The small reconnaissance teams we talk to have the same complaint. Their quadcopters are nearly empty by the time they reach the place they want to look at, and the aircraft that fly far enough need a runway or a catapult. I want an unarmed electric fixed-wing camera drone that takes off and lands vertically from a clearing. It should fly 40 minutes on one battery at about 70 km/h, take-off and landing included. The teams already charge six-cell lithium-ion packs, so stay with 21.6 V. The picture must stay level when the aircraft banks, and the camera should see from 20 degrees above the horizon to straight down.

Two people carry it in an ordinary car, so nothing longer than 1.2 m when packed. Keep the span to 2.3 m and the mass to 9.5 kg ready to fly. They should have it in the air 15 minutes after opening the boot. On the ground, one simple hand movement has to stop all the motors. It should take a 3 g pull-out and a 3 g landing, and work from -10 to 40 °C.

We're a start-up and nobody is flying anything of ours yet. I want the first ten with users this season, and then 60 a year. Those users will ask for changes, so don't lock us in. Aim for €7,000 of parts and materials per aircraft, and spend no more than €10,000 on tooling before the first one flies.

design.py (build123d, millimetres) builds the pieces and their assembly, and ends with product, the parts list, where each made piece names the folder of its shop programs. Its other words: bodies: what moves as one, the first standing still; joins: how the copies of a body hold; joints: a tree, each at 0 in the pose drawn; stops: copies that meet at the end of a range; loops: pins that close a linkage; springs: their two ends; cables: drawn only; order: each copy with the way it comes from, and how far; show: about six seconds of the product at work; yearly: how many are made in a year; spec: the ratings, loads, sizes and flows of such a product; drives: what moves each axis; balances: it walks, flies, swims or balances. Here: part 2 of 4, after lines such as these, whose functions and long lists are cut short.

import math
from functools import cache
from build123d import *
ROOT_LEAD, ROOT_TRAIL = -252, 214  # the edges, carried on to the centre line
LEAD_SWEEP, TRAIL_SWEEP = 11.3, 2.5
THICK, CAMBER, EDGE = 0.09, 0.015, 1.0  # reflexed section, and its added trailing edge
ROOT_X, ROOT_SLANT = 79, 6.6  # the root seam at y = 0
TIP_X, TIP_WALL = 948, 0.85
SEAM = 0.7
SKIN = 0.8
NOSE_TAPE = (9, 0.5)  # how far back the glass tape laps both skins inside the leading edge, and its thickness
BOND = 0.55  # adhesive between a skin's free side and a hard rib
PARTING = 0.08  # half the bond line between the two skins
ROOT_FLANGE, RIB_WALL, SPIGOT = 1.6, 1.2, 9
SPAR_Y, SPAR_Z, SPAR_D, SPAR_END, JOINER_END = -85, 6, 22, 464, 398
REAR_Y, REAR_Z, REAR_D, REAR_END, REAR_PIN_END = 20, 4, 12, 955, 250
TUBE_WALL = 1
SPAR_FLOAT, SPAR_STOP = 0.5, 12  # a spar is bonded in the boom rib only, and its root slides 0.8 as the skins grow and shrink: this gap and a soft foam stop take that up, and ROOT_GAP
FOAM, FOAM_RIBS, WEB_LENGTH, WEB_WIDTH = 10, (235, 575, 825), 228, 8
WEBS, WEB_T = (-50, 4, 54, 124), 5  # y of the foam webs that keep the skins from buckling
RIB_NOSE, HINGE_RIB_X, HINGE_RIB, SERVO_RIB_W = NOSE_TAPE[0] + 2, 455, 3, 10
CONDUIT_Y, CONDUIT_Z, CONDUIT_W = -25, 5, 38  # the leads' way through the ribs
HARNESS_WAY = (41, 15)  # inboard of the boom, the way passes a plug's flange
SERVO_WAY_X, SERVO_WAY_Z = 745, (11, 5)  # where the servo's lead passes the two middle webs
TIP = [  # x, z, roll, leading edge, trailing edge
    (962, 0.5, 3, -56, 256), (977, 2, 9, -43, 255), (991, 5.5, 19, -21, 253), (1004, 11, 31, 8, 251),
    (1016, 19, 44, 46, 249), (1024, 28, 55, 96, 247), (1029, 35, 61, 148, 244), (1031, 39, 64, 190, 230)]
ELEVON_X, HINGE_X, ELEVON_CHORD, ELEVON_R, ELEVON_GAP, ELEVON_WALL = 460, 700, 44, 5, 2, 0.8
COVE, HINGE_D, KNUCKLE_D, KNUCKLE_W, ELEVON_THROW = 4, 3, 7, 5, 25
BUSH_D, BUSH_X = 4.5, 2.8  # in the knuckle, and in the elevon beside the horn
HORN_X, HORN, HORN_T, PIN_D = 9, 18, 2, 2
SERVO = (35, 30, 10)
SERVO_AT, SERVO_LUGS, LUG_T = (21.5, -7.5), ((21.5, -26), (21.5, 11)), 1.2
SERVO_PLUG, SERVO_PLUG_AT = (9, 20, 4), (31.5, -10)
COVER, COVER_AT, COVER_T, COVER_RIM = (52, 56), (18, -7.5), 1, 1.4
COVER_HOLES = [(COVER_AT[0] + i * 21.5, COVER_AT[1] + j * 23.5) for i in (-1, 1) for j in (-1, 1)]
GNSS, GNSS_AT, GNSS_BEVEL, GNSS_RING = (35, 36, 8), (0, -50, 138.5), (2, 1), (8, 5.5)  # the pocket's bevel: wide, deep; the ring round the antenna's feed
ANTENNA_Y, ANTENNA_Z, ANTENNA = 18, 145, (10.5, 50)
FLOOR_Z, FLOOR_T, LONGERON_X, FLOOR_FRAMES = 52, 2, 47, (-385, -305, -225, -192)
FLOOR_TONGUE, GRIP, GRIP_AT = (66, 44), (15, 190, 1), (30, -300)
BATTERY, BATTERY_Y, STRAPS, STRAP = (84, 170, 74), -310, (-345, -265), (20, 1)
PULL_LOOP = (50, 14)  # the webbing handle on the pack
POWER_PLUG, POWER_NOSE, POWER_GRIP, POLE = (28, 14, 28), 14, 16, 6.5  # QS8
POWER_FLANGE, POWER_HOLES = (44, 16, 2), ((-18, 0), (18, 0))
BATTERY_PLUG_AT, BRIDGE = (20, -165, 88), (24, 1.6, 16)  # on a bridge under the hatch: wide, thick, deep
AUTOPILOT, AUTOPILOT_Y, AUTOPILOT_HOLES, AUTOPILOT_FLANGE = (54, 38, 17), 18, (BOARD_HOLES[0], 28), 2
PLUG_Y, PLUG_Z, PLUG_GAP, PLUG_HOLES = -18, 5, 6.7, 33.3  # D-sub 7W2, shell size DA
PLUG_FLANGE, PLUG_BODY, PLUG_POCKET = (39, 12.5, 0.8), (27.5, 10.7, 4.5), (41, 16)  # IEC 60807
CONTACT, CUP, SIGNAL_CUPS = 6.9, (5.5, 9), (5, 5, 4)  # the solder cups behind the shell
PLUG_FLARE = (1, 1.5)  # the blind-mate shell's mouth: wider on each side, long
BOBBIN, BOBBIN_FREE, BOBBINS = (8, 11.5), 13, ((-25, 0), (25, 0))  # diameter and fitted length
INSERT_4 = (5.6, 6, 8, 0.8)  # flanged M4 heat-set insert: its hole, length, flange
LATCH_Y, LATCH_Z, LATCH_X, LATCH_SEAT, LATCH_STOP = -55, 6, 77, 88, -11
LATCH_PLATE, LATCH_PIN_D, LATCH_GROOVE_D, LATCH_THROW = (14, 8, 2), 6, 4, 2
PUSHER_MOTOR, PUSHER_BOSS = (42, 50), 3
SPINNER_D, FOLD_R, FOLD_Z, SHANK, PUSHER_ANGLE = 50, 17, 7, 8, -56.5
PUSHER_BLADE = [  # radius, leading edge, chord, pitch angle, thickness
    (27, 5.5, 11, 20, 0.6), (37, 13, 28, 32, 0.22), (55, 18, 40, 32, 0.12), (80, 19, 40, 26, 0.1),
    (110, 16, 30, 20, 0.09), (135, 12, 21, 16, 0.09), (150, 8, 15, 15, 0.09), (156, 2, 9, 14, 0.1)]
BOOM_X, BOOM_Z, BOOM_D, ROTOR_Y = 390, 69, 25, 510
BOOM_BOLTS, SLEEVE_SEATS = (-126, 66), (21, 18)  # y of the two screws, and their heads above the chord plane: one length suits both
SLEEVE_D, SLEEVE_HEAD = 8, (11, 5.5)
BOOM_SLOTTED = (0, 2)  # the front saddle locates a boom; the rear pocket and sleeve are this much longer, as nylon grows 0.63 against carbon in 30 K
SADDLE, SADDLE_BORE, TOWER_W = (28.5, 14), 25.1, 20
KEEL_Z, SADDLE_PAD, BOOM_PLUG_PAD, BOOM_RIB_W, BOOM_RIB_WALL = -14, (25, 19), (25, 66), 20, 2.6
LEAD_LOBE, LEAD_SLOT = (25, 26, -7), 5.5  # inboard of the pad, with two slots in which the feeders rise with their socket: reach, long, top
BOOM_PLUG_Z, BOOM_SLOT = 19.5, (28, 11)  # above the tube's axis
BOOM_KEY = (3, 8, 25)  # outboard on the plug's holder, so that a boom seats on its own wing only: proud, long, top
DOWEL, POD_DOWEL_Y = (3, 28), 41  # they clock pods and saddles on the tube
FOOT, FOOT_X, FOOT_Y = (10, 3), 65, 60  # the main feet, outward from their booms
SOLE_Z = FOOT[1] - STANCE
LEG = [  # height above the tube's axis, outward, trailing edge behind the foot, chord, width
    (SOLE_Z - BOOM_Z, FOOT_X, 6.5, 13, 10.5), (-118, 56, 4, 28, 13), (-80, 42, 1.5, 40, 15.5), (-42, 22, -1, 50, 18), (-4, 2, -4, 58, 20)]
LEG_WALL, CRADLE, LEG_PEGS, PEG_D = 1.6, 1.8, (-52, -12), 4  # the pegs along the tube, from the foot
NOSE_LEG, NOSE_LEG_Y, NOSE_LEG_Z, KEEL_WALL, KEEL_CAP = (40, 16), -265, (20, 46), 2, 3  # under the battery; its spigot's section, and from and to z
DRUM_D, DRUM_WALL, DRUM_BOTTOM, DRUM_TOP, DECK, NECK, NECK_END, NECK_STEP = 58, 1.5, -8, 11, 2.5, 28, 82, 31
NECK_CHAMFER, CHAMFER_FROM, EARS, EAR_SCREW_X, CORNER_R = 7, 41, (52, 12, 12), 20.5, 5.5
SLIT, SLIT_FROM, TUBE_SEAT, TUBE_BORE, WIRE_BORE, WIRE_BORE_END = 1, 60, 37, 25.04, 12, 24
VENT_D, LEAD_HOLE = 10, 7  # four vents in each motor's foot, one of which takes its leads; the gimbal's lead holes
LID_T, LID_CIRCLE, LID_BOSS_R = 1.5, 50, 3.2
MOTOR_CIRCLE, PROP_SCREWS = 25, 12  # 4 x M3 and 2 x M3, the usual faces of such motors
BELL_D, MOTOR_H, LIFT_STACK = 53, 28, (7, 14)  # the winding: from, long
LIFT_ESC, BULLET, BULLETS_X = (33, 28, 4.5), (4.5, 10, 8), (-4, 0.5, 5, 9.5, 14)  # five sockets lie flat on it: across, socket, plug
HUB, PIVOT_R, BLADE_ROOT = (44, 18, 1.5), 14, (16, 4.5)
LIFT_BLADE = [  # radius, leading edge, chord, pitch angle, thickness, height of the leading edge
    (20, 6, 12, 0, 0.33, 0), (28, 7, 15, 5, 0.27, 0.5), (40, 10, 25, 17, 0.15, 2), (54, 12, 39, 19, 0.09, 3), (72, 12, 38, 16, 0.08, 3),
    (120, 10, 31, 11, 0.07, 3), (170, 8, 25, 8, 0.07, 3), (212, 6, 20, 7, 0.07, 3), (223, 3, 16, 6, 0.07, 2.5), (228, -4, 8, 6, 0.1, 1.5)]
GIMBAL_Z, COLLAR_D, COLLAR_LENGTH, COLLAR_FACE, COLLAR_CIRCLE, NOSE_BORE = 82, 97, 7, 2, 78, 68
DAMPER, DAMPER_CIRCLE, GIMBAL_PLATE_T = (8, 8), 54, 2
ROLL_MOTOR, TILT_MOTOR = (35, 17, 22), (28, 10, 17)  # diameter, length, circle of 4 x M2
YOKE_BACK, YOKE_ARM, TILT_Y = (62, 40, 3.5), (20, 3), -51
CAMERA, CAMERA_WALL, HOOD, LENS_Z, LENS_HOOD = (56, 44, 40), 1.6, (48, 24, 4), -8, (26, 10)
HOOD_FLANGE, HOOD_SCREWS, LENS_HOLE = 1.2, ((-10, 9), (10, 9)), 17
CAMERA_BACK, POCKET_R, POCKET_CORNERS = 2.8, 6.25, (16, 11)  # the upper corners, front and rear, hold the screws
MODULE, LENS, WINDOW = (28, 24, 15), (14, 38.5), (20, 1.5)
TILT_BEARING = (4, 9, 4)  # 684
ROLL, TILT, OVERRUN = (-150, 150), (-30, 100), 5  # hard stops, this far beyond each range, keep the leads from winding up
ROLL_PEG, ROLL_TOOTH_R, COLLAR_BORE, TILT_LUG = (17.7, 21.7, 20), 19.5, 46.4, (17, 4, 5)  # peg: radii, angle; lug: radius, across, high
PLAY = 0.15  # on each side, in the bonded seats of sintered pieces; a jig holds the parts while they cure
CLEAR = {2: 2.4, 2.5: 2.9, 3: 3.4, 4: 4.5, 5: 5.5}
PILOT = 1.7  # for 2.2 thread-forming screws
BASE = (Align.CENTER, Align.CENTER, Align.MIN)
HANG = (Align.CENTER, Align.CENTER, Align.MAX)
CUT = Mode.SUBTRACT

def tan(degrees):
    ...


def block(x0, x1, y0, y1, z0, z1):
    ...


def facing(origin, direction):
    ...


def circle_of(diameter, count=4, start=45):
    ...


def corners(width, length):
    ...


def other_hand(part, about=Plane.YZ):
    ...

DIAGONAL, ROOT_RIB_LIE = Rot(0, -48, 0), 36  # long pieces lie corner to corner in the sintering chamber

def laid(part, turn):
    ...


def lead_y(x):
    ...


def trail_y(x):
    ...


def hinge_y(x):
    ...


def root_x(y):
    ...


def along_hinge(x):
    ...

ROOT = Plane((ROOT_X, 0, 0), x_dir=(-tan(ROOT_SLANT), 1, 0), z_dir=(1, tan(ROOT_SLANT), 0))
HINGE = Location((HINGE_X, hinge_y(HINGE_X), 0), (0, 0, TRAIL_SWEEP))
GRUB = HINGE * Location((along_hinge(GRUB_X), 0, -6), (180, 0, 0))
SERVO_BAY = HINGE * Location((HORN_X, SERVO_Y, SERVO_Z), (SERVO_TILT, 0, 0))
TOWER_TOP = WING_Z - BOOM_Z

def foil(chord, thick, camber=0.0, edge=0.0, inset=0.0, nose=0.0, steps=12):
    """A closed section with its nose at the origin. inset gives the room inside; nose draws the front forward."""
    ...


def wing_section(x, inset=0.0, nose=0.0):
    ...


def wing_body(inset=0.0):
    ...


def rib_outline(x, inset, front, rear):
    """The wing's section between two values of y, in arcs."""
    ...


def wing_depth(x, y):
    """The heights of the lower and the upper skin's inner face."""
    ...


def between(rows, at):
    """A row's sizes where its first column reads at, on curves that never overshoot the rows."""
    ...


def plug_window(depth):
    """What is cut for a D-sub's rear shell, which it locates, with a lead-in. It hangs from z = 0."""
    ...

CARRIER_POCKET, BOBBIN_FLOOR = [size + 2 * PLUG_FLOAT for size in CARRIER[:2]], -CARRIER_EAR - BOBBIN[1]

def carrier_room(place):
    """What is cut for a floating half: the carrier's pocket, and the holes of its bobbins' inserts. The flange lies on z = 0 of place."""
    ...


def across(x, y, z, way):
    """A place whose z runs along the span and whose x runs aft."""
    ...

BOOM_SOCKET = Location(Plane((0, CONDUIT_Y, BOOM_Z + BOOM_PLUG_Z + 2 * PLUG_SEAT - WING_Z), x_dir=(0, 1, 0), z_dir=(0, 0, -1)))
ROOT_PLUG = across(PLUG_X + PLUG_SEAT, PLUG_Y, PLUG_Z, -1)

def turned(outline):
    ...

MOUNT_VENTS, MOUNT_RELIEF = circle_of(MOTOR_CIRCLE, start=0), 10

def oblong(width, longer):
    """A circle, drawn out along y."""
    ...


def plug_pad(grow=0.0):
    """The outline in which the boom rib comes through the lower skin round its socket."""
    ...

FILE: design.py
@cache
def make_nose_tape():
    """Laid wet in the lower skin's nose; the upper skin closes on its other half."""
    first, last = root_x(lead_y(ROOT_X)) + SPIGOT, TIP_X - SPIGOT - 2
    with BuildPart() as p:
        add(wing_body(SKIN))
        add(wing_body(SKIN + NOSE_TAPE[1]), mode=CUT)
        split(bisect_by=Plane((0, ROOT_LEAD + NOSE_TAPE[0], 0), z_dir=(tan(LEAD_SWEEP), -1, 0)))
        split(bisect_by=Plane.YZ.offset(first))
        split(bisect_by=Plane.YZ.offset(last), keep=Keep.BOTTOM)
    return p.part


def spar_holes(x, play=PLAY):
    with BuildSketch() as s:
        with Locations((REAR_Y, REAR_Z)):
            Circle(REAR_D / 2 + play)
        if x < SPAR_END:
            with Locations((SPAR_Y, SPAR_Z)):
                Circle(SPAR_D / 2 + play)
    return s.sketch


@cache
def root_rib():
    def layer(inset, start, end):
        return wing_body(inset).split(ROOT.offset(start)).split(ROOT.offset(end), Keep.BOTTOM)

    with BuildPart() as p:
        add(layer(0.0, 0, ROOT_FLANGE))
        add(layer(SKIN + BOND, ROOT_FLANGE, ROOT_FLANGE + SPIGOT) & block(0, 200, -215, 185, -30, 40))
        add(layer(SKIN + BOND + RIB_WALL, ROOT_FLANGE, 20) & block(0, 200, -212, 165, -30, 40), mode=CUT)
        for y, z, d in ((SPAR_Y, SPAR_Z, SPAR_D), (REAR_Y, REAR_Z, REAR_D)):
            with Locations(across(root_x(y) - 5, y, z, 1)):
                Cylinder(d / 2 + 2, 25, align=BASE)
        with Locations(ROOT_PLUG * Pos(0, 0, BOBBIN_FLOOR - BRIDGE[1])):
            Box(*(size + 2 * RIB_WALL for size in CARRIER_POCKET), 30, align=BASE)
            with Locations(*BOBBINS):
                Cylinder(BOBBIN[0] / 2, 3, align=HANG)
        with Locations(across(LATCH_SEAT - 5, LATCH_Y, LATCH_Z, 1)):
            Cylinder(5.5, 5 + INSERT_4[1], align=BASE)
            Cylinder(INSERT_4[0] / 2, 5 + INSERT_4[1], align=BASE, mode=CUT)
            Cylinder(LATCH_PIN_D / 2 + 0.3, 5, align=BASE, mode=CUT)
        split(bisect_by=ROOT)
        add(carrier_room(ROOT_PLUG), mode=CUT)
        with BuildSketch(ROOT_PLUG):
            RectangleRounded(*HARNESS_WAY, 2)
        extrude(amount=BOBBIN_FLOOR - 5, mode=CUT)
        extrude(Plane.YZ * spar_holes(0), amount=150, mode=CUT)
    return p.part


def make_root_rib(side):
    return laid(root_rib() if side > 0 else other_hand(root_rib()), Rot(0, 0, ROOT_RIB_LIE * side))


def crossing(x, y):
    """The height at which a rib and a web are halved into each other."""
    return sum(wing_depth(x, y)) / 2


def web_ends(y, outer):
    """The webs stop at the plug's box and the boom rib; the first ends where the nose's curve stiffens the skins."""
    if outer:
        return BOOM_X + BOOM_PLUG_PAD[0] / 2 + 0.5, FOAM_RIBS[2] + 25 if y == WEBS[0] else TIP_X - SPIGOT - 2
    return round(ROOT_PLUG.position.X - BOBBIN_FLOOR if y in WEBS[:2] else root_x(y) + SPIGOT) + 7, BOOM_X - BOOM_PLUG_PAD[0] / 2 - 0.5


def rib_slots(x, play=0.05):
    """The notches for the webs, and the leads' way between the first two."""
    with BuildSketch() as s:
        with Locations(*[(y, crossing(x, y)) for y in WEBS]):
            Rectangle(WEB_T + 2 * play, 30, align=(Align.CENTER, Align.MIN))
        with Locations((CONDUIT_Y + 2, CONDUIT_Z)):
            if x < BOOM_X:
                RectangleRounded(*HARNESS_WAY, 2)
            else:
                SlotOverall(CONDUIT_W, 18 if x < SPAR_END else 13)
    return s.sketch


def make_web(y, outer):
    """It lies flat: x along the span, y upward."""
    first, last = web_ends(y, outer)
    ribs = [(x, FOAM) for x in FOAM_RIBS] + [(HINGE_RIB_X + HINGE_RIB / 2, HINGE_RIB), (HINGE_X, SERVO_RIB_W + 0.4)]
    stations = [first + (last - first) * k / 8 for k in range(9)]
    with BuildPart() as p:
        with BuildSketch():
            Polygon(*[(x, wing_depth(x, y)[0]) for x in stations], *[(x, wing_depth(x, y)[1]) for x in reversed(stations)], align=None)
            for x, thick in ribs:
                if first < x < last:
                    with Locations((x, crossing(x, y))):
                        Rectangle(thick + 0.1, 30, align=(Align.CENTER, Align.MAX), mode=CUT)
            if outer and y in WEBS[1:3]:
                with Locations((SERVO_WAY_X, SERVO_WAY_Z[WEBS.index(y) - 1])):
                    SlotOverall(12, 6, mode=CUT)
        extrude(amount=WEB_T)
    return p.part


def make_foam_rib(x):
    rear = trail_y(x) - 28 if x < ELEVON_X else hinge_y(x) - COVE - WEB_WIDTH - 3.5
    with BuildPart() as p:
        with BuildSketch():
            add(rib_outline(x, SKIN, lead_y(x) + RIB_NOSE, rear))
            add(spar_holes(x), mode=CUT)
            add(rib_slots(x), mode=CUT)
        extrude(amount=FOAM)
    return p.part


def make_rear_web():
    with BuildPart() as p:
        with BuildSketch():
            Rectangle(WEB_LENGTH, WEB_WIDTH)
        extrude(amount=FOAM)
    return p.part


def make_hinge_rib():
    x = HINGE_RIB_X + HINGE_RIB / 2
    with BuildPart() as p:
        with BuildSketch():
            add(rib_outline(x + HINGE_RIB / 2, SKIN + BOND, lead_y(x) + RIB_NOSE, hinge_y(x) + 9))
            add(spar_holes(x), mode=CUT)
            add(rib_slots(x), mode=CUT)
            with Locations((hinge_y(x), 0)):
                Circle(HINGE_D / 2 + 0.1, mode=CUT)
        extrude(amount=HINGE_RIB)
    return p.part


def i_beam(x, width, front, rear, wall=RIB_WALL):
    """A rib of I section, centred on x = 0."""
    with BuildPart() as p:
        extrude(Plane.YZ * rib_outline(x + width / 2, SKIN + BOND + 0.05, front, rear), amount=width / 2, both=True)
        pocket = rib_outline(x + width / 2, SKIN + BOND + wall, front + 2, rear - 2)
        for side in (1, -1):
            extrude(Plane.YZ.offset(side * wall / 2) * pocket, amount=width, dir=(side, 0, 0), mode=CUT)
    return p.part


@cache
def make_boom_rib():
    pad, pocket, reach = BOOM_PLUG_PAD[0] / 2, CARRIER_POCKET[1] / 2, BOOM_PLUG_PAD[1] / 2
    with BuildPart() as p:
        add(i_beam(BOOM_X, BOOM_RIB_W, BOOM_BOLTS[0] - 20, BOOM_BOLTS[1] + 30, BOOM_RIB_WALL))
        extrude(Plane.YZ * rib_outline(BOOM_X + pad, SKIN + BOND + 0.5, CONDUIT_Y - reach, CONDUIT_Y + reach), amount=pad, both=True)
        with BuildSketch(Plane.YZ):
            add(spar_holes(BOOM_X, 2))
        extrude(amount=BOOM_RIB_W / 2 + 2, both=True)
        # Pads that take the saddles and the plug through the lower skin
        with BuildSketch(Plane.XY.offset(KEEL_Z)):
            for y, longer in zip(BOOM_BOLTS, BOOM_SLOTTED):
                with Locations((0, y)):
                    RectangleRounded(SADDLE_PAD[0], SADDLE_PAD[1] + longer, 2)
        extrude(amount=3 - KEEL_Z)
        extrude(Plane.XY.offset(KEEL_Z) * plug_pad(), amount=LEAD_LOBE[2] - KEEL_Z)
        # The socket's pocket. Between the feeders' slots a tooth bars the other boom's key; the harness goes in through the inboard wall
        add(carrier_room(BOOM_SOCKET), mode=CUT)
        add(block(-pocket - 1, -PLUG_POCKET[1] / 2 - 0.2, CONDUIT_Y - CONTACT, CONDUIT_Y + CONTACT, KEEL_Z, LEAD_LOBE[2]))
        with BuildSketch(Plane.XY.offset(KEEL_Z)):
            with Locations(*[(0, CONDUIT_Y + y) for y in (-CONTACT, CONTACT)]):
                SlotOverall(LEAD_LOBE[0] - 2.5, LEAD_SLOT, align=(Align.MAX, Align.CENTER))
        extrude(amount=LEAD_LOBE[2] - KEEL_Z, mode=CUT)
        add(block(-pad, PLUG_BODY[1] / 2, CONDUIT_Y - HARNESS_WAY[0] / 2, CONDUIT_Y + HARNESS_WAY[0] / 2, LEAD_LOBE[2], BOOM_SOCKET.position.Z - BOBBIN_FLOOR + 2), mode=CUT)
        add(block(0, PLUG_POCKET[1] / 2 + BOOM_KEY[0], CONDUIT_Y - BOOM_KEY[1] / 2 - 1.3, CONDUIT_Y + BOOM_KEY[1] / 2 + 1.3, KEEL_Z, BOOM_KEY[2] + 0.5 - TOWER_TOP), mode=CUT)
        with BuildSketch(Plane.YZ):
            add(spar_holes(BOOM_X))
            with Locations((CONDUIT_Y, 12)):
                SlotOverall(16, 9)
        extrude(amount=BOOM_RIB_W, both=True, mode=CUT)
        # Hardpoints
        for y, seat, longer in zip(BOOM_BOLTS, SLEEVE_SEATS, BOOM_SLOTTED):
            level, under, tower = lambda z: Plane((0, y, z)), seat - SLEEVE_HEAD[1], (TOWER_W + 0.4, SADDLE[1] + longer + 0.4)
            extrude(level(0) * oblong(SLEEVE_HEAD[0] + 2, longer), amount=under)
            with Locations(level(0)):
                Box(*tower, 20, align=HANG, mode=CUT)
            with BuildSketch(level(KEEL_Z)):
                Rectangle(*(size + 1.6 for size in tower))
            extrude(amount=0.8, taper=45, mode=CUT)
            extrude(level(0) * oblong(SLEEVE_D + 2 * PLAY, longer), amount=30, mode=CUT)
            extrude(level(under) * oblong(SLEEVE_HEAD[0] + 2 * PLAY, longer), amount=10, mode=CUT)
    return p.part


def sleeve_outline(seat):
    r, head, under = SLEEVE_D / 2, SLEEVE_HEAD[0] / 2, seat - SLEEVE_HEAD[1]
    return [(CLEAR[5] / 2, 0), (r - 0.3, 0), (r, -0.3), (r, -under), (head, -under), (head, -seat), (CLEAR[5] / 2, -seat)]


def make_crush_sleeve(seat):
    return turned(sleeve_outline(seat))


def make_slotted_sleeve():
    seat, longer = SLEEVE_SEATS[1], BOOM_SLOTTED[1]
    with BuildPart() as p:
        extrude(oblong(SLEEVE_D, longer), amount=-seat)
        chamfer(p.edges().group_by(Axis.Z)[-1], 0.3)
        extrude(Plane.XY.offset(-seat) * oblong(SLEEVE_HEAD[0], longer), amount=SLEEVE_HEAD[1])
        extrude(oblong(CLEAR[5], longer), amount=-seat, mode=CUT)
    return p.part


@cache
def make_servo_rib():
    with BuildPart() as p:
        add(i_beam(HINGE_X, SERVO_RIB_W, lead_y(HINGE_X) + RIB_NOSE, hinge_y(HINGE_X) - 7).moved(Pos(HINGE_X, 0, 0)))
        extrude(Plane.YZ.offset(HINGE_X) * spar_holes(HINGE_X, 2), amount=6, both=True)
        # Its web is thicker between the foam webs, and each of their notches lies in a land of full width
        extrude(Plane.YZ.offset(HINGE_X) * rib_outline(HINGE_X, SKIN + BOND + 0.8, WEBS[0] - 8, WEBS[-1] + 8), amount=2, both=True)
        for y in WEBS:
            extrude(Plane.YZ.offset(HINGE_X) * rib_outline(HINGE_X, SKIN + BOND + 0.6, y - WEB_T, y + WEB_T), amount=SERVO_RIB_W / 2, both=True)
        with BuildSketch(Plane.YZ.offset(HINGE_X)):
            add(spar_holes(HINGE_X))
            add(rib_slots(HINGE_X, PLAY))
        extrude(amount=7, both=True, mode=CUT)
        # The elevon's middle knuckle
        with BuildSketch(Plane(HINGE * Plane.YZ.location)):
            Circle(KNUCKLE_D / 2)
            Rectangle(10, 3, align=(Align.MAX, Align.CENTER))
            Circle(BUSH_D / 2 + PLAY, mode=CUT)
        extrude(amount=KNUCKLE_W / 2, both=True)
        # Servo frame, with a rim round the cover
        floor = Plane(SERVO_BAY * Pos(0, 0, -SERVO[2] / 2))
        with BuildSketch(floor.offset(-COVER_T)):
            with Locations(COVER_AT):
                RectangleRounded(*(size + 2 * COVER_RIM for size in COVER), 3 + COVER_RIM)
        extrude(amount=COVER_T + 1.6)
        with BuildSketch(floor):
            with Locations(*COVER_HOLES):
                Circle(3)
            with Locations(SERVO_AT):
                Rectangle(SERVO[0] + 3, SERVO[1] + 3)
            with Locations(*SERVO_LUGS):
                Circle(4)
        extrude(amount=SERVO[2] + 1.2)
        # Trough for the servo's plug, above the servo
        with BuildSketch(floor.offset(SERVO[2])):
            with Locations(SERVO_PLUG_AT):
                Rectangle(SERVO_PLUG[0] + 0.4 + 2 * RIB_WALL, SERVO_PLUG[1] + 0.4 + 2 * RIB_WALL)
        extrude(amount=SERVO_PLUG[2] + 0.2 + RIB_WALL)
        with BuildSketch(floor.offset(1)):
            with Locations(*[(-4, y) for y in (SERVO_AT[1] - 14, SERVO_AT[1] + 17)]):
                Rectangle(20, 2)
        extrude(amount=SERVO[2] - 1)
        with BuildSketch(floor):
            with Locations(COVER_AT):
                RectangleRounded(COVER[0] + 0.4, COVER[1] + 0.4, 3.2)
        extrude(amount=-5, mode=CUT)
        with BuildSketch(floor):
            with Locations(SERVO_AT):
                Rectangle(SERVO[0] + 0.4, SERVO[1] + 0.4)
            Rectangle(9, 15)
        extrude(amount=SERVO[2], mode=CUT)
        with BuildSketch(floor):
            with Locations(*SERVO_LUGS):
                Circle(2.9)
            with Locations(SERVO_AT):
                Rectangle(5.8, SERVO_LUGS[1][1] - SERVO_LUGS[0][1])
        extrude(amount=(SERVO[2] + LUG_T) / 2, mode=CUT)
        with BuildSketch(floor):
            with Locations(*COVER_HOLES, *SERVO_LUGS):
                Circle(PILOT / 2)
        extrude(amount=SERVO[2] + 2, mode=CUT)
        with BuildSketch(floor.offset(SERVO[2])):
            with Locations(SERVO_PLUG_AT):
                Rectangle(SERVO_PLUG[0] + 0.4, SERVO_PLUG[1] + 0.4)
                Rectangle(5, SERVO_PLUG[1] + 14)
        extrude(amount=SERVO_PLUG[2] + 0.2, mode=CUT)
    return p.part


def make_servo_cover():
    with BuildPart() as p:
        with BuildSketch():
            with Locations(COVER_AT):
                RectangleRounded(*COVER, 3)
            SlotOverall(17, 3.4, rotation=90, mode=CUT)
            with Locations(*COVER_HOLES):
                Circle(1.25, mode=CUT)
        extrude(amount=COVER_T)
    return p.part


def tip_body(inset=0.0):
    """With inset: the room inside, which ends where the tip grows too thin."""
    first = TIP_X + SEAM
    rows = [(k, *row) for k, row in enumerate([(first, 0, 0, lead_y(first), trail_y(first)), *TIP])]
    sections = [wing_section(first + inset * 1.5, inset)]
    for k in range(1, 11 if inset else 2 * len(TIP) + 1):
        x, z, roll, lead, trail = between(rows, k / 2)
        lead, trail = lead + inset * roll / 6, trail - inset * roll / 8
        plane = Plane((x, lead, z), x_dir=(0, 1, 0), z_dir=(math.cos(math.radians(roll)), 0, math.sin(math.radians(roll))))
        sections.append(plane * foil(trail - lead, THICK * (1 - roll / 200), CAMBER * (1 - roll / 70), EDGE, inset, steps=16))
    return Solid.make_loft(sections)


@cache
def make_tip():
    rear, shoulder = hinge_y(TIP_X) - COVE - WEB_WIDTH - 4, TIP_X + PARTING
    guide = HINGE * across(along_hinge(TIP_X), 0, 0, 1)
    with BuildPart() as room:
        add(tip_body(TIP_WALL))
        with Locations(guide):
            Cylinder(3, 50, align=BASE, mode=CUT)
    with BuildPart() as p:
        add(tip_body())
        add(room.part, mode=CUT)
        extrude(Face(wing_section(shoulder, 0.4)), amount=SEAM + 0.5, dir=(1, 0, 0))
        with BuildSketch(Plane.YZ.offset(shoulder)):
            add(rib_outline(TIP_X, SKIN + BOND + 0.1, lead_y(TIP_X) + 8, rear))
            add(rib_outline(TIP_X, SKIN + BOND + RIB_WALL, lead_y(TIP_X) + 10, rear - 2), mode=CUT)
        extrude(amount=-SPIGOT)
        # The hinge rod's bore, which comes out below, and its set screw; the rear spar's seat; ways out for the powder
        with Locations(GRUB):
            Cylinder(4, 8, align=HANG)
            Cylinder(2, 6, align=HANG, mode=CUT)
        with Locations(guide):
            Cylinder(HINGE_D / 2 + PLAY, 130, mode=CUT)
        with BuildSketch(Plane.YZ.offset(TIP_X)):
            add(spar_holes(TIP_X, 0.3))
            with Locations((REAR_Y - 30, 3.5), (REAR_Y + 55, 2.5)):
                SlotOverall(34, 11)
        extrude(amount=3, both=True, mode=CUT)
    return p.part


HORN_ROOT = (4.5, 14, 1)  # the horn's tab: from y, long, up to z


@cache
def elevon():
    def wedge(inset, length):
        with BuildSketch(Plane.YZ) as s:
            r, end = ELEVON_R - inset, ELEVON_R - inset - (ELEVON_R - 0.8) * length / ELEVON_CHORD
            with BuildLine():
                Polyline((0, r), (length, end), (length, -end), (0, -r))
                ThreePointArc((0, r), (-r, 0), (0, -r))
            make_face()
        return s.sketch

    ends = [HINGE.inverse() * Plane.YZ.offset(x).location for x in (ELEVON_X + ELEVON_GAP, TIP_X - ELEVON_GAP)]
    first, last = ELEVON_X - HINGE_X + 9, TIP_X - HINGE_X - 9
    with BuildPart() as p:
        extrude(wedge(0, ELEVON_CHORD), amount=260, both=True)
        split(bisect_by=Plane(ends[0]))
        split(bisect_by=Plane(ends[1]), keep=Keep.BOTTOM)
        for start, end in ((first, -KNUCKLE_W / 2 - 3), (HORN_X + 4, last)):
            extrude(wedge(ELEVON_WALL, ELEVON_CHORD - 6).moved(Pos(start, 0, 0)), amount=end - start, dir=(1, 0, 0), mode=CUT)
        with Locations(across(0, 0, 0, 1)):
            Cylinder(HINGE_D / 2 + PLAY, 520, mode=CUT)
            Cylinder(BUSH_D / 2 + PLAY, BUSH_X + KNUCKLE_W, align=BASE, mode=CUT)
            Cylinder(KNUCKLE_D / 2 + 0.4, KNUCKLE_W + 0.6, mode=CUT)
            Box(10, KNUCKLE_D + 0.8, KNUCKLE_W + 0.6, align=(Align.MAX, Align.CENTER, Align.CENTER), mode=CUT)
        with Locations(across(first, 7, 0, -1), across(last, 7, 0, 1)):
            Cylinder(2.2, 24, mode=CUT)
        add(block(HORN_X - HORN_T / 2 - PLAY, HORN_X + HORN_T / 2 + PLAY, HORN_ROOT[0] - PLAY, sum(HORN_ROOT[:2]) + PLAY, -8, HORN_ROOT[2]), mode=CUT)
    return p.part


def make_elevon(side):
    return laid(elevon() if side > 0 else other_hand(elevon()), DIAGONAL)


def make_horn():
    start, length, top = HORN_ROOT
    with BuildPart() as p:
        with BuildSketch() as s:
            Polygon((start, top), (start, -7), (-3.2, 1.5 - HORN), (-3.2, -3.2 - HORN), (3, -3.2 - HORN), (start + length, -5), (start + length, top), align=None)
            fillet(s.vertices().filter_by_position(Axis.Y, -HORN - 5, -6), 2)
            with Locations((0, -HORN)):
                Circle(PIN_D / 2 + 0.025, mode=CUT)
        extrude(amount=HORN_T)
    return p.part


# ---------------------------------------------------------------- booms
def saddle_outline():
    with BuildSketch() as s:
        Circle(SADDLE[0] / 2)
        Rectangle(TOWER_W, TOWER_TOP, align=(Align.CENTER, Align.MIN))
        fillet(s.vertices().filter_by_position(Axis.Y, 5, 15), CORNER_R)
        chamfer(s.vertices().group_by(Axis.Y)[-1], 1)
    return s.sketch


def make_saddle():
    with BuildPart() as p:
        extrude(Plane.XZ * saddle_outline(), amount=SADDLE[1] / 2, both=True)
        Cylinder(SADDLE_BORE / 2, SADDLE[1], rotation=(90, 0, 0), mode=CUT)
        chamfer([e for e in p.edges().filter_by(GeomType.CIRCLE) if e.is_closed], 0.3)
        Cylinder(2.5, TOWER_TOP, align=BASE, mode=CUT)
        Cylinder(DOWEL[0] / 2, SADDLE[0] + 2, rotation=(0, 90, 0), mode=CUT)
    return p.part


def leg_section(z, x, trail, chord, width, wall=0.0):
    with BuildSketch(Plane.XY.offset(z)) as s:
        with Locations((x, trail - chord / 2)):
            SlotOverall(chord - 2 * wall, width - 2 * wall, rotation=90)
    return s.sketch


def leg_sections(low, high, wall=0.0):
    heights = [low + (high - low) * k / 6 for k in range(7)]
    return [leg_section(z, *between(LEG, z), wall) for z in heights]


@cache
def make_leg():
    """A hollow strut, bowed outward. Its cradle is bonded under the tube and located by two pegs; y = 0 is its foot."""
    (sole, *_), (root, _, trail, chord, _) = LEG[0], LEG[-1]
    with BuildPart() as p:
        loft(leg_sections(sole, root))
        loft(leg_sections(sole + 10, -BOOM_D / 2 - 5, LEG_WALL), mode=CUT)
        with BuildSketch(Plane.XZ.offset(-trail - 1)):
            Circle(BOOM_D / 2 + CRADLE)
            split(bisect_by=Plane.XZ.offset(1))
        extrude(amount=chord + 2)
        Cylinder(BOOM_D / 2 + 0.03, 200, rotation=(90, 0, 0), mode=CUT)
        with Locations(*[(0, y, TUBE_WALL - BOOM_D / 2) for y in LEG_PEGS]):
            Cylinder(PEG_D / 2, 2, align=HANG)
        with Locations(*[(7, y, -BOOM_D / 2 - 2) for y in (LEG_PEGS[0] + 10, LEG_PEGS[1] - 10)]):
            Cylinder(3, 12, mode=CUT)
    return p.part


def make_nose_leg():
    """Its spigot stands in the keel box, and one screw keeps it there; y = 0 is its foot."""
    (chord, width), (low, top), (_, _, _, *sole) = NOSE_LEG, NOSE_LEG_Z, LEG[0]
    rows = [(SOLE_Z, 0, sole[0] / 2, *sole), (low, 0, chord / 2, chord, width)]
    with BuildPart() as p:
        loft([leg_section(*row) for row in rows])
        extrude(leg_section(*rows[1]), amount=top - low)
        chamfer(p.edges().group_by(Axis.Z)[-1], 1)
        loft([leg_section(z, *between(rows, z), LEG_WALL) for z in (SOLE_Z + 10, low)], mode=CUT)
        extrude(leg_section(*rows[1], LEG_WALL), amount=top - low - 7, mode=CUT)
        with Locations((0, 0, top)):
            Hole(2, 5.5)
            with GridLocations(0, chord - width - 2, 1, 2):
                Hole(4, 8)
    return p.part

def make_plug_holder():
    """Its spigot lines the tube's slot, so that no lead touches a cut edge; its key faces +x."""
    width, length = PLUG_POCKET[1] - 0.8, PLUG_POCKET[0] - 0.8
    with BuildPart() as p:
        with Locations((0, 0, BOOM_PLUG_Z)):
            Box(width, length, 10, align=HANG)
        chamfer(p.edges().group_by(Axis.Z)[-1], 0.5)
        with BuildPart() as key:
            add(block(width / 2 - 0.8, width / 2 + BOOM_KEY[0], -BOOM_KEY[1] / 2, BOOM_KEY[1] / 2, BOOM_D / 2, BOOM_KEY[2]))
            chamfer(key.edges().group_by(Axis.Z)[-1], 0.8)
        Cylinder(BOOM_D / 2, 60, rotation=(90, 0, 0), mode=CUT)
        with BuildSketch(Plane.XY.offset(BOOM_D / 2 + 0.5)):
            SlotOverall(*(size - 2 * PLAY for size in BOOM_SLOT), rotation=90)
        extrude(amount=-3.5)
        with BuildSketch():
            SlotOverall(*(size - 2 * PLAY - 2 for size in BOOM_SLOT), rotation=90)
        extrude(amount=BOOM_PLUG_Z, mode=CUT)
        with Locations(Location((0, 0, BOOM_PLUG_Z), (0, 0, 90))):
            add(plug_window(PLUG_BODY[2] + 0.5), mode=CUT)
            with GridLocations(PLUG_HOLES, 0, 2, 1):
                Cylinder(PILOT / 2, 10, align=HANG, mode=CUT)
    return p.part


def housing_outline():
    with BuildSketch() as s:
        Circle(DRUM_D / 2)
        Rectangle(NECK, NECK_END, align=(Align.CENTER, Align.MIN))
        with Locations((0, NECK_END)):
            Rectangle(*EARS[:2], align=(Align.CENTER, Align.MAX))
        fillet([v for v in s.vertices() if abs(abs(v.X) - NECK / 2) < 0.01], CORNER_R)
        fillet([v for v in s.vertices() if abs(abs(v.X) - EARS[0] / 2) < 0.01], 1.5)
    return s.sketch


def housing_pocket():
    with BuildSketch() as s:
        Circle(DRUM_D / 2 - DRUM_WALL)
        with Locations(*circle_of(LID_CIRCLE)):
            Circle(LID_BOSS_R, mode=CUT)
        fillet([v for v in s.vertices() if min(abs(v.X), abs(v.Y)) > 5], CORNER_R)
    return s.sketch


EAR_SCREWS = [(side * EAR_SCREW_X, NECK_END - EARS[1] / 2) for side in (1, -1)]
LID_THREAD = 6


def make_motor_housing():
    half = NECK / 2
    with BuildPart() as p:
        extrude(housing_outline(), amount=half, both=True)
        add([block(-40, 40, -40, NECK_STEP, -half, DRUM_BOTTOM), block(-40, 40, -40, NECK_STEP, DRUM_TOP, half)], mode=CUT)
        extrude(Plane.XY.offset(DRUM_TOP - DECK) * housing_pocket(), amount=-NECK, mode=CUT)
        # Ears, and the neck's four chamfers with the cutter's run-out
        with BuildPart(mode=CUT):
            add(block(half, 40, SLIT_FROM - 10, NECK_END, EARS[2] / 2, half))
            tip = (half + 0.5, half - NECK_CHAMFER - 0.5)
            with BuildSketch(Plane.XZ.offset(-CHAMFER_FROM)):
                Polygon(tip, (tip[0] + 9, tip[1] + 9), (tip[0] - 9, tip[1] + 9), align=None)
            extrude(amount=-NECK_END)
            with Locations((tip[0], CHAMFER_FROM, tip[1])):
                Cone(0, 9, 9, align=BASE)
            mirror(about=Plane.YZ)
            mirror(about=Plane.XY)
        # Tube seat with its dowel, wire way and clamping slit
        with Locations((0, POD_DOWEL_Y)):
            Cylinder(DOWEL[0] / 2, NECK, mode=CUT)
        with Locations(Location((0, NECK_END, 0), (-90, 0, 0))):
            Cylinder(TUBE_BORE / 2, NECK_END - TUBE_SEAT, align=HANG, mode=CUT)
            Cylinder(WIRE_BORE / 2, NECK_END - WIRE_BORE_END, align=HANG, mode=CUT)
            with Locations((0, 0, -0.5)):
                Cone(TUBE_BORE / 2, TUBE_BORE / 2 + 0.5, 0.5, align=BASE, mode=CUT)
        add(block(-40, 40, SLIT_FROM, NECK_END, -SLIT / 2, SLIT / 2), mode=CUT)
        with Locations(*EAR_SCREWS):
            Cylinder(CLEAR[3] / 2, half, align=BASE, mode=CUT)
            Cylinder(1.5, half, align=HANG, mode=CUT)
        # Motor face and lid screws
        with Locations(*circle_of(MOTOR_CIRCLE)):
            Cylinder(CLEAR[3] / 2, half, align=BASE, mode=CUT)
        with Locations((0, 0), *MOUNT_VENTS):
            Cylinder(VENT_D / 2, half, align=BASE, mode=CUT)
        with Locations(*[(x, y, DRUM_BOTTOM) for x, y in circle_of(LID_CIRCLE)]):
            Cylinder(1.25, LID_THREAD, align=BASE, mode=CUT)
            Cylinder(1.025, LID_THREAD + 2, align=BASE, mode=CUT)
    return p.part


def make_housing_lid():
    with BuildPart() as p:
        with BuildSketch():
            Circle(DRUM_D / 2)
            with Locations(*circle_of(LID_CIRCLE)):
                Circle(CLEAR[2.5] / 2, mode=CUT)
            with GridLocations(38, 0, 2, 1):
                SlotOverall(18, 3, rotation=90, mode=CUT)
        extrude(amount=LID_T)
    return p.part


# ---------------------------------------------------------------- gimbal
AHEAD = Plane.XZ  # its z points forward, its y up
YOKE_Y = DAMPER[1] - ROLL_MOTOR[1]
LEFT_ARM_X = -CAMERA[0] / 2 - TILT_MOTOR[1]
RIGHT_ARM_X = CAMERA[0] / 2 + 2
YOKE_RIGHT, BEARING_SEAT = RIGHT_ARM_X + TILT_BEARING[2] + 2, TILT_BEARING[1] + 0.04
GIMBAL_LEADS = [(0, 0), (ROLL_MOTOR[2] / 2, 0)]
MODULE_HOLES = [(x, 3.5) for x in (-9, 9)]
MODULE_SCREWS, MODULE_SEAT = [(x, LENS_Z + z) for x, z in MODULE_HOLES], CAMERA[1] / 2 - CAMERA_BACK
LID_SCREWS, LID_SCREW_THREAD = [(end * (CAMERA[1] / 2 - 3.4), CAMERA[2] / 2 - 3.4) for end in (-1, 1)], 5.6


def sector(inner, outer, middle, angle):
    """Part of a ring round the roll axis."""
    with BuildSketch() as s:
        Polygon((0, 0), *[(2 * outer * math.cos(a), 2 * outer * math.sin(a)) for a in (math.radians(middle + k * angle / 2) for k in (-1, 1))], align=None)
        Circle(outer, mode=Mode.INTERSECT)
        Circle(inner, mode=CUT)
    return s.sketch


def make_collar():
    with BuildPart() as p:
        with BuildSketch(AHEAD):
            Circle(COLLAR_D / 2)
        extrude(amount=COLLAR_LENGTH)
        fillet(p.edges().filter_by(GeomType.CIRCLE).sort_by(Axis.Y)[0], 4.5)
        with BuildSketch(AHEAD):
            Circle(COLLAR_D / 2 - 3)
            with Locations(*circle_of(COLLAR_CIRCLE), *circle_of(DAMPER_CIRCLE, start=0)):
                Circle(4.5, mode=CUT)
        extrude(amount=COLLAR_LENGTH - COLLAR_FACE, mode=CUT)
        with Locations(AHEAD.offset(COLLAR_LENGTH)):
            Hole(COLLAR_BORE / 2)
            with Locations(*circle_of(COLLAR_CIRCLE)):
                CounterBoreHole(CLEAR[3] / 2, 3.2, 1.5)
        with Locations(AHEAD):
            with Locations(*circle_of(DAMPER_CIRCLE, start=0)):
                Cylinder(2, 5.5, align=BASE, mode=CUT)
        # The tooth that stops the roll
        extrude(AHEAD * sector(ROLL_TOOTH_R, COLLAR_BORE / 2 + 0.5, 180, 2 * (180 - ROLL[1] - OVERRUN) - ROLL_PEG[2]), amount=COLLAR_LENGTH)
    return p.part


def make_gimbal_plate():
    with BuildPart() as p:
        with BuildSketch() as s:
            Circle(DAMPER_CIRCLE / 2 + 5)
            with Locations(*circle_of(DAMPER_CIRCLE - 6)):
                Circle(5, mode=CUT)
            with Locations(*circle_of(DAMPER_CIRCLE, start=0)):
                Circle(CLEAR[3] / 2, mode=CUT)
            with Locations(*circle_of(ROLL_MOTOR[2])):
                Circle(CLEAR[2] / 2, mode=CUT)
            with Locations(*GIMBAL_LEADS):
                Circle(LEAD_HOLE / 2, mode=CUT)
        extrude(amount=GIMBAL_PLATE_T)
    return p.part


def make_yoke():
    high, thick = YOKE_ARM
    left, right, back = LEFT_ARM_X - thick, YOKE_RIGHT, YOKE_Y - YOKE_BACK[2]
    with BuildPart() as p:
        with BuildSketch(Plane.XY.offset(-high / 2)) as s:
            Polygon((left, YOKE_Y), (left, TILT_Y), (LEFT_ARM_X, TILT_Y), (LEFT_ARM_X, back), (RIGHT_ARM_X, back),
                    (RIGHT_ARM_X, TILT_Y - 8), (right, TILT_Y - 8), (right, YOKE_Y), align=None)
            fillet(s.vertices().group_by(Axis.Y)[-1], 7)
            fillet(s.vertices().filter_by_position(Axis.Y, back, back), 4)
        extrude(amount=high)
        with BuildSketch(AHEAD.offset(-YOKE_Y)):
            RectangleRounded(*YOKE_BACK[:2], 10)
        extrude(amount=YOKE_BACK[2])
        extrude(AHEAD.offset(-YOKE_Y) * sector(*ROLL_PEG[:2], 0, ROLL_PEG[2]), amount=-6)
        with Locations(AHEAD.offset(-back)):
            Hole(3.5, YOKE_BACK[2])
            with Locations(*circle_of(ROLL_MOTOR[2])):
                CounterBoreHole(CLEAR[2] / 2, 2.2, 1, YOKE_BACK[2])
        with Locations(across(LEFT_ARM_X, TILT_Y, 0, -1)):
            Cylinder(TILT_MOTOR[0] / 2 + 3, thick, align=BASE)
            Cylinder(3, thick, align=BASE, mode=CUT)
            with Locations(*[(y, z, thick) for y, z in circle_of(TILT_MOTOR[2])]):
                CounterBoreHole(CLEAR[2] / 2, 2.2, 1, thick)
        # The camera's four leads pass through the arm, and along a groove to the hollow shaft
        add([block(left, LEFT_ARM_X + 4, back - 11, back - 1.5, -2.5, 2.5), block(left, left + 1.8, TILT_Y, back - 5, -2.5, 2.5)], mode=CUT)
        with Locations(across(YOKE_RIGHT, TILT_Y, 0, 1)):
            CounterSinkHole(BEARING_SEAT / 2, BEARING_SEAT / 2 + 0.4, YOKE_RIGHT - RIGHT_ARM_X, 90)
    return p.part


def camera_outline():
    with BuildSketch(Plane.YZ) as s:
        RectangleRounded(*CAMERA[1:], 4.5)
    return s.sketch


def hooded_outline():
    """The side view with the raised panel, whose front runs out in the cutter's radius."""
    rear, top = CAMERA[1] / 2, CAMERA[2] / 2
    run_out = math.sqrt(POCKET_R**2 - (POCKET_R - HOOD[2]) ** 2)
    with BuildSketch(Plane.YZ) as s:
        add(Plane.YZ.to_local_coords(camera_outline()))
        with Locations((rear, 0)):
            Rectangle(HOOD[1] + run_out, top + HOOD[2], align=(Align.MAX, Align.MIN))
        with Locations((rear - HOOD[1] - run_out, top + POCKET_R)):
            Circle(POCKET_R, mode=CUT)
        fillet(s.vertices().group_by(Axis.Y)[-1], 1.5)
    return s.sketch


def camera_pocket():
    """Its lower rear corner is relieved, so that the module lies flat on the back wall."""
    front, low = CAMERA_WALL - CAMERA[1] / 2, CAMERA_WALL - CAMERA[2] / 2
    with BuildSketch(Plane.YZ) as s:
        Polygon((front, low), (MODULE_SEAT, low), (MODULE_SEAT, -low), (front, -low), align=None)
        for corner, radius in zip(s.vertices().group_by(Axis.Y)[-1].sort_by(Axis.X), POCKET_CORNERS):
            fillet(s.vertices().sort_by_distance(corner)[0], radius)
        fillet(s.vertices().group_by(Axis.Y)[0], POCKET_R)
        with Locations((MODULE_SEAT - POCKET_R, low + POCKET_R)):
            SlotCenterToCenter(3, 2 * POCKET_R)
    return s.sketch


CAMERA_LID_T, CAMERA_SIDE = 2, 2


def make_camera_shell():
    """Its origin is the middle of the tilt axis; it is open to the right."""
    half, front = CAMERA[0] / 2, CAMERA[1] / 2
    with BuildPart() as p:
        extrude(camera_outline().moved(Pos(-half, 0, 0)), amount=CAMERA[0] - CAMERA_LID_T, dir=(1, 0, 0))
        extrude(hooded_outline(), amount=HOOD[0] / 2, both=True)
        extrude(camera_pocket().moved(Pos(CAMERA_SIDE - half, 0, 0)), amount=CAMERA[0], dir=(1, 0, 0), mode=CUT)
        with Locations(AHEAD.offset(front)):
            with Locations((0, LENS_Z)):
                Hole(LENS_HOLE / 2, 8)
            with Locations(*HOOD_SCREWS):
                Hole(1, 6)
        with Locations(across(half - CAMERA_LID_T, 0, 0, 1)):
            with Locations(*LID_SCREWS):
                Hole(1, LID_SCREW_THREAD)
                Hole(0.8, LID_SCREW_THREAD + 1.5)
        with Locations(across(-half, 0, 0, 1)):
            Hole(LEAD_HOLE / 2, CAMERA_SIDE + 1)
            with Locations(*circle_of(TILT_MOTOR[2])):
                Hole(CLEAR[2] / 2, CAMERA_SIDE + 1)
        with Locations(AHEAD.offset(-front)):
            with Locations(*MODULE_SCREWS):
                Hole(CLEAR[2] / 2, CAMERA_BACK + 1)
    return p.part


def make_lens_hood():
    """It lies on z = 0, the camera's face, with y upward; it carries the window."""
    bore = LENS[0] / 2 + 0.3
    with BuildPart() as p:
        with BuildSketch():
            with Locations((0, HOOD_SCREWS[0][1] + 3)):
                RectangleRounded(LENS_HOOD[0] - 0.4, HOOD_SCREWS[0][1] + 6 - LENS_Z, 2.8, align=(Align.CENTER, Align.MAX))
            with Locations(*HOOD_SCREWS):
                Circle(CLEAR[2] / 2, mode=CUT)
        extrude(amount=HOOD_FLANGE)
        with Locations((0, LENS_Z)):
            Cylinder(LENS_HOOD[0] / 2, LENS_HOOD[1], align=BASE)
            Cylinder(LENS_HOLE / 2 - PLAY, CAMERA_WALL, align=HANG)
            Cylinder(bore, CAMERA_WALL, align=HANG, mode=CUT)
            Cone(bore, WINDOW[0] / 2 - 1, LENS_HOOD[1] - WINDOW[1] - 2, align=BASE, mode=CUT)
        with Locations((0, LENS_Z, LENS_HOOD[1])):
            Hole(WINDOW[0] / 2 + PLAY, WINDOW[1] + 2)
    return p.part


def make_camera_lid():
    half = CAMERA[0] / 2
    with BuildPart() as p:
        extrude(camera_outline().moved(Pos(half, 0, 0)), amount=CAMERA_LID_T, dir=(-1, 0, 0))
        with Locations(across(half, 0, 0, 1)):
            Cylinder(5.5, 1 + INSERT_4[1], align=HANG)
            Hole(2.2)
            with Locations((0, 0, -1)):
                Cylinder(INSERT_4[0] / 2, INSERT_4[1], align=HANG, mode=CUT)
            # Two lugs that stop the tilt on the yoke's arm
            meets = math.degrees(math.asin((YOKE_ARM[0] + TILT_LUG[1]) / 2 / TILT_LUG[0]))
            with Locations(*[circle_of(2 * TILT_LUG[0], 1, angle)[0] for angle in (meets - TILT[0] + OVERRUN, -meets - TILT[1] - OVERRUN)]):
                Cylinder(TILT_LUG[1] / 2, TILT_LUG[2], align=BASE)
            with Locations(*LID_SCREWS):
                CounterBoreHole(CLEAR[2] / 2, 2.1, 0.8)
    return p.part


# ---------------------------------------------------------------- bought parts
def make_tube(outside, bore, length, stop=0):
    with BuildPart() as p:
        Cylinder(outside / 2, length, align=BASE)
        if bore:
            Hole(bore / 2)
        if stop:
            with Locations((0, 0, stop)):
                Cylinder(bore / 2, SPAR_STOP, align=BASE)
    return p.part


def make_joiner(outside, bore, length):
    with BuildPart() as p:
        Cylinder(outside / 2, length, align=BASE)
        chamfer(p.edges().filter_by(GeomType.CIRCLE), 0.5)
        Hole(bore / 2)
    return p.part


def make_grommet(hole, wall):
    with BuildPart() as p:
        Cylinder(hole / 2 + 0.02, wall, align=HANG)
        Cylinder(hole / 2 + 0.75, 0.8, align=BASE)
        Hole(hole / 2 - 0.9)
    return p.part


def make_flanged_insert():
    """Drawn as it sits, melted into its hole; its flange lies on z = 0."""
    with BuildPart() as p:
        Cylinder(INSERT_4[0] / 2, INSERT_4[1], align=HANG)
        Cylinder(INSERT_4[2] / 2, INSERT_4[3], align=BASE)
        Hole(2)
    return p.part


def make_pin(d, length, lead_in):
    with BuildPart() as p:
        Cylinder(d / 2, length, align=BASE)
        chamfer(p.edges().filter_by(GeomType.CIRCLE), lead_in)
    return p.part


def make_bearing_ring():
    """The outer ring, with its balls and shields."""
    with BuildPart() as p:
        add(make_tube(TILT_BEARING[1], 7.4, TILT_BEARING[2]))
        add(make_tube(7.4, 5.7, TILT_BEARING[2] - 0.6).moved(Pos(0, 0, 0.3)))
    return p.part


def make_boom_tube():
    with BuildPart() as p:
        Cylinder(BOOM_D / 2 - 0.02, 2 * (ROTOR_Y - TUBE_SEAT), rotation=(90, 0, 0))
        chamfer(p.edges().filter_by(GeomType.CIRCLE), 0.4)
        Cylinder(BOOM_D / 2 - TUBE_WALL, 2 * ROTOR_Y, rotation=(90, 0, 0), mode=CUT)
        with BuildSketch():
            with Locations((0, CONDUIT_Y)):
                SlotOverall(*BOOM_SLOT, rotation=90)
        extrude(amount=BOOM_D, mode=CUT)
        # Notches for the pods' dowels, and holes for the saddles' dowels and the legs' pegs, cut in one jig
        with BuildSketch():
            with Locations(*[(0, end * (ROTOR_Y - TUBE_SEAT)) for end in (-1, 1)]):
                SlotCenterToCenter(2 * (POD_DOWEL_Y - TUBE_SEAT) + 1, DOWEL[0] + 0.05, rotation=90)
        extrude(amount=BOOM_D, both=True, mode=CUT)
        with Locations(*[across(0, y, 0, 1) for y in BOOM_BOLTS]):
            Cylinder(DOWEL[0] / 2 + 0.025, 2 * BOOM_D, mode=CUT)
        with Locations(*[(0, FOOT_Y + y) for y in LEG_PEGS]):
            Cylinder(PEG_D / 2 + PLAY, BOOM_D, align=HANG, mode=CUT)
    return p.part


def make_screw(d, length, head, high, dome=False):
    with BuildPart() as p:
        Cylinder(head / 2, high, align=BASE)
        fillet(p.edges().sort_by(Axis.Z)[-1], high * (0.7 if dome else 0.1))
        with BuildSketch(Plane.XY.offset(high)):
            RegularPolygon(0.36 * d, 6, major_radius=False)
        extrude(amount=-high / 2, mode=CUT)
        Cylinder(d / 2, length, align=HANG)
    return p.part


def make_nut(d, flats, high, collar=0):
    with BuildPart() as p:
        with BuildSketch():
            RegularPolygon(flats / 2, 6, major_radius=False)
            Circle(d / 2, mode=CUT)
        extrude(amount=high)
        if collar:
            Cylinder(flats / 2 - 0.4, high + collar, align=BASE)
            Hole(d / 2)
    return p.part


def make_stud(d, length, bore=0):
    """An insert, a rod or a foot: it hangs from z = 0."""
    with BuildPart() as p:
        Cylinder(d / 2, length, align=HANG)
        if bore:
            Hole(bore / 2)
    return p.part


def make_case(size, radius=2, holes=(), thread=3):
    with BuildPart() as p:
        with BuildSketch():
            RectangleRounded(*size[:2], radius)
        extrude(amount=size[2])
        chamfer(p.edges().group_by(Axis.Z)[-1], min(radius / 2, 1))
        if holes:
            with Locations(*holes):
                Cylinder(thread / 2, 6, align=BASE, mode=CUT)
    return p.part


def make_receiver():
    with BuildPart() as p:
        add(make_case(GNSS, 1))
        with BuildSketch(Plane.XY.offset(GNSS[2])):
            Circle(GNSS_RING[0] / 2)
            Circle(GNSS_RING[1] / 2, mode=CUT)
        extrude(amount=-0.8, mode=CUT)
    return p.part


def make_strip(size):
    with BuildPart() as p:
        Box(*size, align=HANG)
    return p.part


BATTERY_Z = FLOOR_Z + FLOOR_T + GRIP[2]
STRAPPED = BATTERY_Z + BATTERY[2] - FLOOR_Z


def make_battery():
    with BuildPart() as p:
        add(make_case(BATTERY, 6))
        with BuildSketch(AHEAD):
            with Locations((0, BATTERY[2])):
                RectangleRounded(PULL_LOOP[0] + 2 * STRAP[1], 2 * (PULL_LOOP[1] + STRAP[1]), PULL_LOOP[1])
                RectangleRounded(PULL_LOOP[0], 2 * PULL_LOOP[1], PULL_LOOP[1] - STRAP[1], mode=CUT)
        extrude(amount=STRAP[0] / 2, both=True)
    return p.part


def make_autopilot():
    with BuildPart() as p:
        add(make_case(AUTOPILOT, 3))
        with BuildSketch():
            RectangleRounded(AUTOPILOT_HOLES[0] + 8, AUTOPILOT[1] - 1, 3)
            with Locations(*corners(*AUTOPILOT_HOLES)):
                Circle(CLEAR[3] / 2, mode=CUT)
        extrude(amount=AUTOPILOT_FLANGE)
    return p.part


def make_lift_controller():
    """Drawn with its five bullet plugs in: two for the supply, from the tube, and three for the motor, from the other side."""
    size, socket, plug = BULLET
    with BuildPart() as p:
        add(make_case(LIFT_ESC, 4))
        add(block(BULLETS_X[0] - size / 2, BULLETS_X[-1] + size / 2, 0, socket, LIFT_ESC[2] - 1, LIFT_ESC[2] + size))
        for k, x in enumerate(BULLETS_X):
            with Locations(facing((x, socket * (k < 2), LIFT_ESC[2] + size / 2), (0, 1 if k < 2 else -1, 0))):
                Cylinder(size / 2 - 0.2, plug, align=BASE)
    return p.part


def make_strap():
    with BuildPart() as p:
        with BuildSketch(AHEAD):
            RectangleRounded(BATTERY[0] + 2 * STRAP[1], STRAPPED + 2 * STRAP[1], STRAP[1] + 0.2)
            Rectangle(BATTERY[0], STRAPPED, mode=CUT)
        extrude(amount=STRAP[0] / 2, both=True)
    return p.part


def make_plug(socket, angled=False):
    """angled: the power contacts' cups lie flat, toward -y."""
    with BuildPart() as p:
        with BuildSketch():
            RectangleRounded(*PLUG_FLANGE[:2], 1)
            with GridLocations(PLUG_HOLES, 0, 2, 1):
                Circle(1.525, mode=CUT)
        extrude(amount=PLUG_FLANGE[2])
        with BuildSketch():
            RectangleRounded(*PLUG_BODY[:2], 2)
        extrude(amount=-PLUG_BODY[2])
        with Locations((0, 0, -PLUG_BODY[2])):
            Box(*SIGNAL_CUPS, align=HANG)
            with GridLocations(2 * CONTACT, 0, 2, 1):
                Cylinder(CUP[0] / 2, CUP[1], align=HANG)
                if angled:
                    with Locations(Location((0, 0, -CUP[0]), (90, 0, 0))):
                        Cylinder(CUP[0] / 2 - 0.1, CUP[0], align=BASE)
        face, (flare, flare_length) = Plane.XY.offset(PLUG_FLANGE[2]), PLUG_FLARE
        if socket:
            with BuildSketch(face):
                RectangleRounded(24.6, 7.9, 2.4)
            extrude(amount=PLUG_GAP - 0.5)
            chamfer(p.edges().group_by(Axis.Z)[-1], 0.4)
        else:
            # The shell, then its inside, down to the insulator on which the socket bottoms
            for size, start, mode in (((26, 9.3, 3.1), 0, Mode.ADD), ((24.8, 8.1, 2.5), 0.5, CUT)):
                for z, wider in ((start, 0), (PLUG_GAP - 0.5 - flare_length, 0), (PLUG_GAP - 0.5, flare)):
                    with BuildSketch(face.offset(z)):
                        RectangleRounded(size[0] + 2 * wider, size[1] + 2 * wider, size[2] + wider)
                loft(ruled=True, mode=mode)
    return p.part


def make_power_socket():
    """Its flange lies on z = 0."""
    with BuildPart() as p:
        with BuildSketch():
            RectangleRounded(*POWER_FLANGE[:2], 3)
            with Locations(*POWER_HOLES):
                Circle(CLEAR[3] / 2, mode=CUT)
        extrude(amount=POWER_FLANGE[2])
        with Locations((0, 0, POWER_FLANGE[2])):
            Box(*POWER_PLUG, align=HANG)
            Box(POWER_PLUG[0] - 3, POWER_PLUG[1] - 3, POWER_NOSE, align=HANG, mode=CUT)
    return p.part


def make_power_plug(loop):
    """loop: the arming plug, with an eye for its lanyard."""
    with BuildPart() as p:
        Box(POWER_PLUG[0] - 2.96, POWER_PLUG[1] - 2.96, POWER_NOSE, align=HANG)
        Box(*POWER_PLUG[:2], POWER_GRIP, align=BASE)
        if loop:
            with Locations((0, 0, POWER_GRIP - 4)):
                Cylinder(1.5, POWER_PLUG[0], rotation=(0, 90, 0), mode=CUT)
    return p.part


def make_pitot():
    with BuildPart() as p:
        Cylinder(4, 14, align=HANG)
        Cylinder(5.5, 2, align=BASE)
        Cylinder(2.5, 26, align=BASE)
        with Locations(facing((2.5, 0, 23), (-1, 0, 0))):
            Cylinder(2, 42, align=BASE)
            with Locations((0, 0, 42)):
                Hole(0.8, 20)
    return p.part


def make_static_port():
    with BuildPart() as p:
        Cylinder(4, 1, align=BASE)
        Cylinder(1.5, 8, align=HANG)
        Hole(0.5)
    return p.part


def make_antenna_jack():
    with BuildPart() as p:
        Cylinder(3.175, 12, align=HANG)
        Cylinder(3.175, 7, align=BASE)
        with BuildSketch():
            RegularPolygon(4.5, 6, major_radius=False)
        extrude(amount=1.5)
    return p.part


def make_antenna():
    with BuildPart() as p:
        Cylinder(ANTENNA[0] / 2 - 0.4, ANTENNA[1], align=BASE)
        fillet(p.edges().sort_by(Axis.Z)[-1], 2.5)
        Cylinder(ANTENNA[0] / 2, 7, align=BASE)
        Cylinder(3.175, 6.5, align=BASE, mode=CUT)
    return p.part


def make_motor_base(diameter, post):
    with BuildPart() as p:
        Cylinder(diameter / 2, 4.5, align=BASE)
        Cylinder(7, post, align=BASE)
        Hole(5.5)
        with Locations(*circle_of(MOTOR_CIRCLE)):
            Hole(1.5)
        with Locations(*MOUNT_VENTS):
            Hole(VENT_D / 2)
    return p.part


def make_winding(diameter, length, slots):
    with BuildPart() as p:
        with BuildSketch():
            Circle(diameter / 2 - 8)
            Circle(7, mode=CUT)
        extrude(amount=length)
        with BuildSketch(Plane.YZ.offset(diameter / 2 - 9), mode=Mode.PRIVATE) as coil:
            with Locations((0, length / 2)):
                SlotOverall(length - 0.2, math.pi * (diameter - 16) / slots - 0.2, rotation=90)
        tooth = extrude(coil.sketch, amount=8.8, mode=Mode.PRIVATE)
        with PolarLocations(0, slots):
            add(tooth)
    return p.part


def make_lift_rotor():
    r = BELL_D / 2
    with BuildPart() as p:
        add(turned([(0, 1), (2.48, 1), (2.48, 21.5), (10, 21.5), (11, 25), (r - 3.2, 21.2), (r - 3.2, 7), (r, 7), (r, 21.5), (r - 2, 23),
                    (11, 27), (11, MOTOR_H), (0, MOTOR_H)]))
        with BuildSketch(Plane.XY.offset(21.3)):
            Circle(r - 3.4)
            Circle(12.5, mode=CUT)
            with PolarLocations(r / 2, 5):
                Rectangle(r, 3.5, mode=CUT)
        extrude(amount=10, mode=CUT)
        with Locations((0, 0, MOTOR_H)):
            with GridLocations(0, PROP_SCREWS, 1, 2):
                Hole(1.5, 6)
    return p.part


PROP_SEAT = PUSHER_MOTOR[1] + PUSHER_BOSS


def make_pusher_rotor():
    r, length = PUSHER_MOTOR[0] / 2, PUSHER_MOTOR[1]
    with BuildPart() as p:
        add(turned([(0, 1), (2.48, 1), (2.48, length - 4), (r - 3.2, length - 4), (r - 3.2, 5), (r, 5), (r, length - 4), (r - 3, length - 1),
                    (9, length - 1), (9, PROP_SEAT), (3, PROP_SEAT), (3, PROP_SEAT + 21), (0, PROP_SEAT + 21)]))
        with Locations(*[(x, y, length) for x, y in circle_of(27, 6)]):
            Hole(3, 5)
    return p.part


def make_prop_hub():
    with BuildPart() as p:
        with BuildSketch():
            SlotOverall(*HUB[:2])
        extrude(amount=HUB[2])
        with BuildSketch(Plane.XY.offset(HUB[2])):
            SlotOverall(HUB[1], 7, rotation=90)
            with GridLocations(2 * PIVOT_R, 0, 2, 1):
                Circle(2.75)
        extrude(amount=BLADE_ROOT[1])
        with GridLocations(0, PROP_SCREWS, 1, 2):
            Hole(1.6)
        with GridLocations(2 * PIVOT_R, 0, 2, 1):
            Hole(1.5)
    return p.part


def make_prop_plate():
    with BuildPart() as p:
        with BuildSketch():
            RectangleRounded(HUB[0] - 3, HUB[1] + 1, 7)
            with Locations((-PIVOT_R, 0), (PIVOT_R, 0), (0, -PROP_SCREWS / 2), (0, PROP_SCREWS / 2)):
                Circle(1.6, mode=CUT)
            with GridLocations(13, 0, 2, 1):
                SlotOverall(11, 4, rotation=90, mode=CUT)
        extrude(amount=HUB[2])
    return p.part


def blade_section(radius, lead, chord, pitch, thick, height, camber):
    """The blade lies along x and moves toward y."""
    back = Vector(0, -math.cos(math.radians(pitch)), -math.sin(math.radians(pitch)))
    return Plane((radius, lead, height), x_dir=back, z_dir=(-1, 0, 0)) * foil(chord, thick, camber, 0.4, steps=6)


@cache
def make_lift_blade():
    """Its origin is its pivot; it lifts when it turns anticlockwise."""
    with BuildPart() as p:
        add(Solid.make_loft([blade_section(r - PIVOT_R, *row, 0.03 * (r > 30)) for r, *row in LIFT_BLADE]))
        Cylinder(BLADE_ROOT[0] / 2, BLADE_ROOT[1])
        Hole(2.8)
    return p.part


def make_pusher_blade():
    """Its origin is its folding pin; it drives the air toward z."""
    with BuildPart() as p:
        add(Solid.make_loft([blade_section(r - FOLD_R, lead, chord, -pitch, thick, -lead * tan(pitch) * 0.9, -0.03)
                             for r, lead, chord, pitch, thick in PUSHER_BLADE]))
        with BuildSketch(Plane.XZ):
            Circle(SHANK / 2 - 0.05)
            Rectangle(PUSHER_BLADE[0][0] - FOLD_R + 2, SHANK - 0.1, align=(Align.MIN, Align.CENTER))
            Circle(1.53, mode=CUT)
        extrude(amount=SHANK / 2, both=True)
    return p.part


SPINNER_NUT_Z, SPINNER_WELL, BACKPLATE = 12.5, 16, 2.5
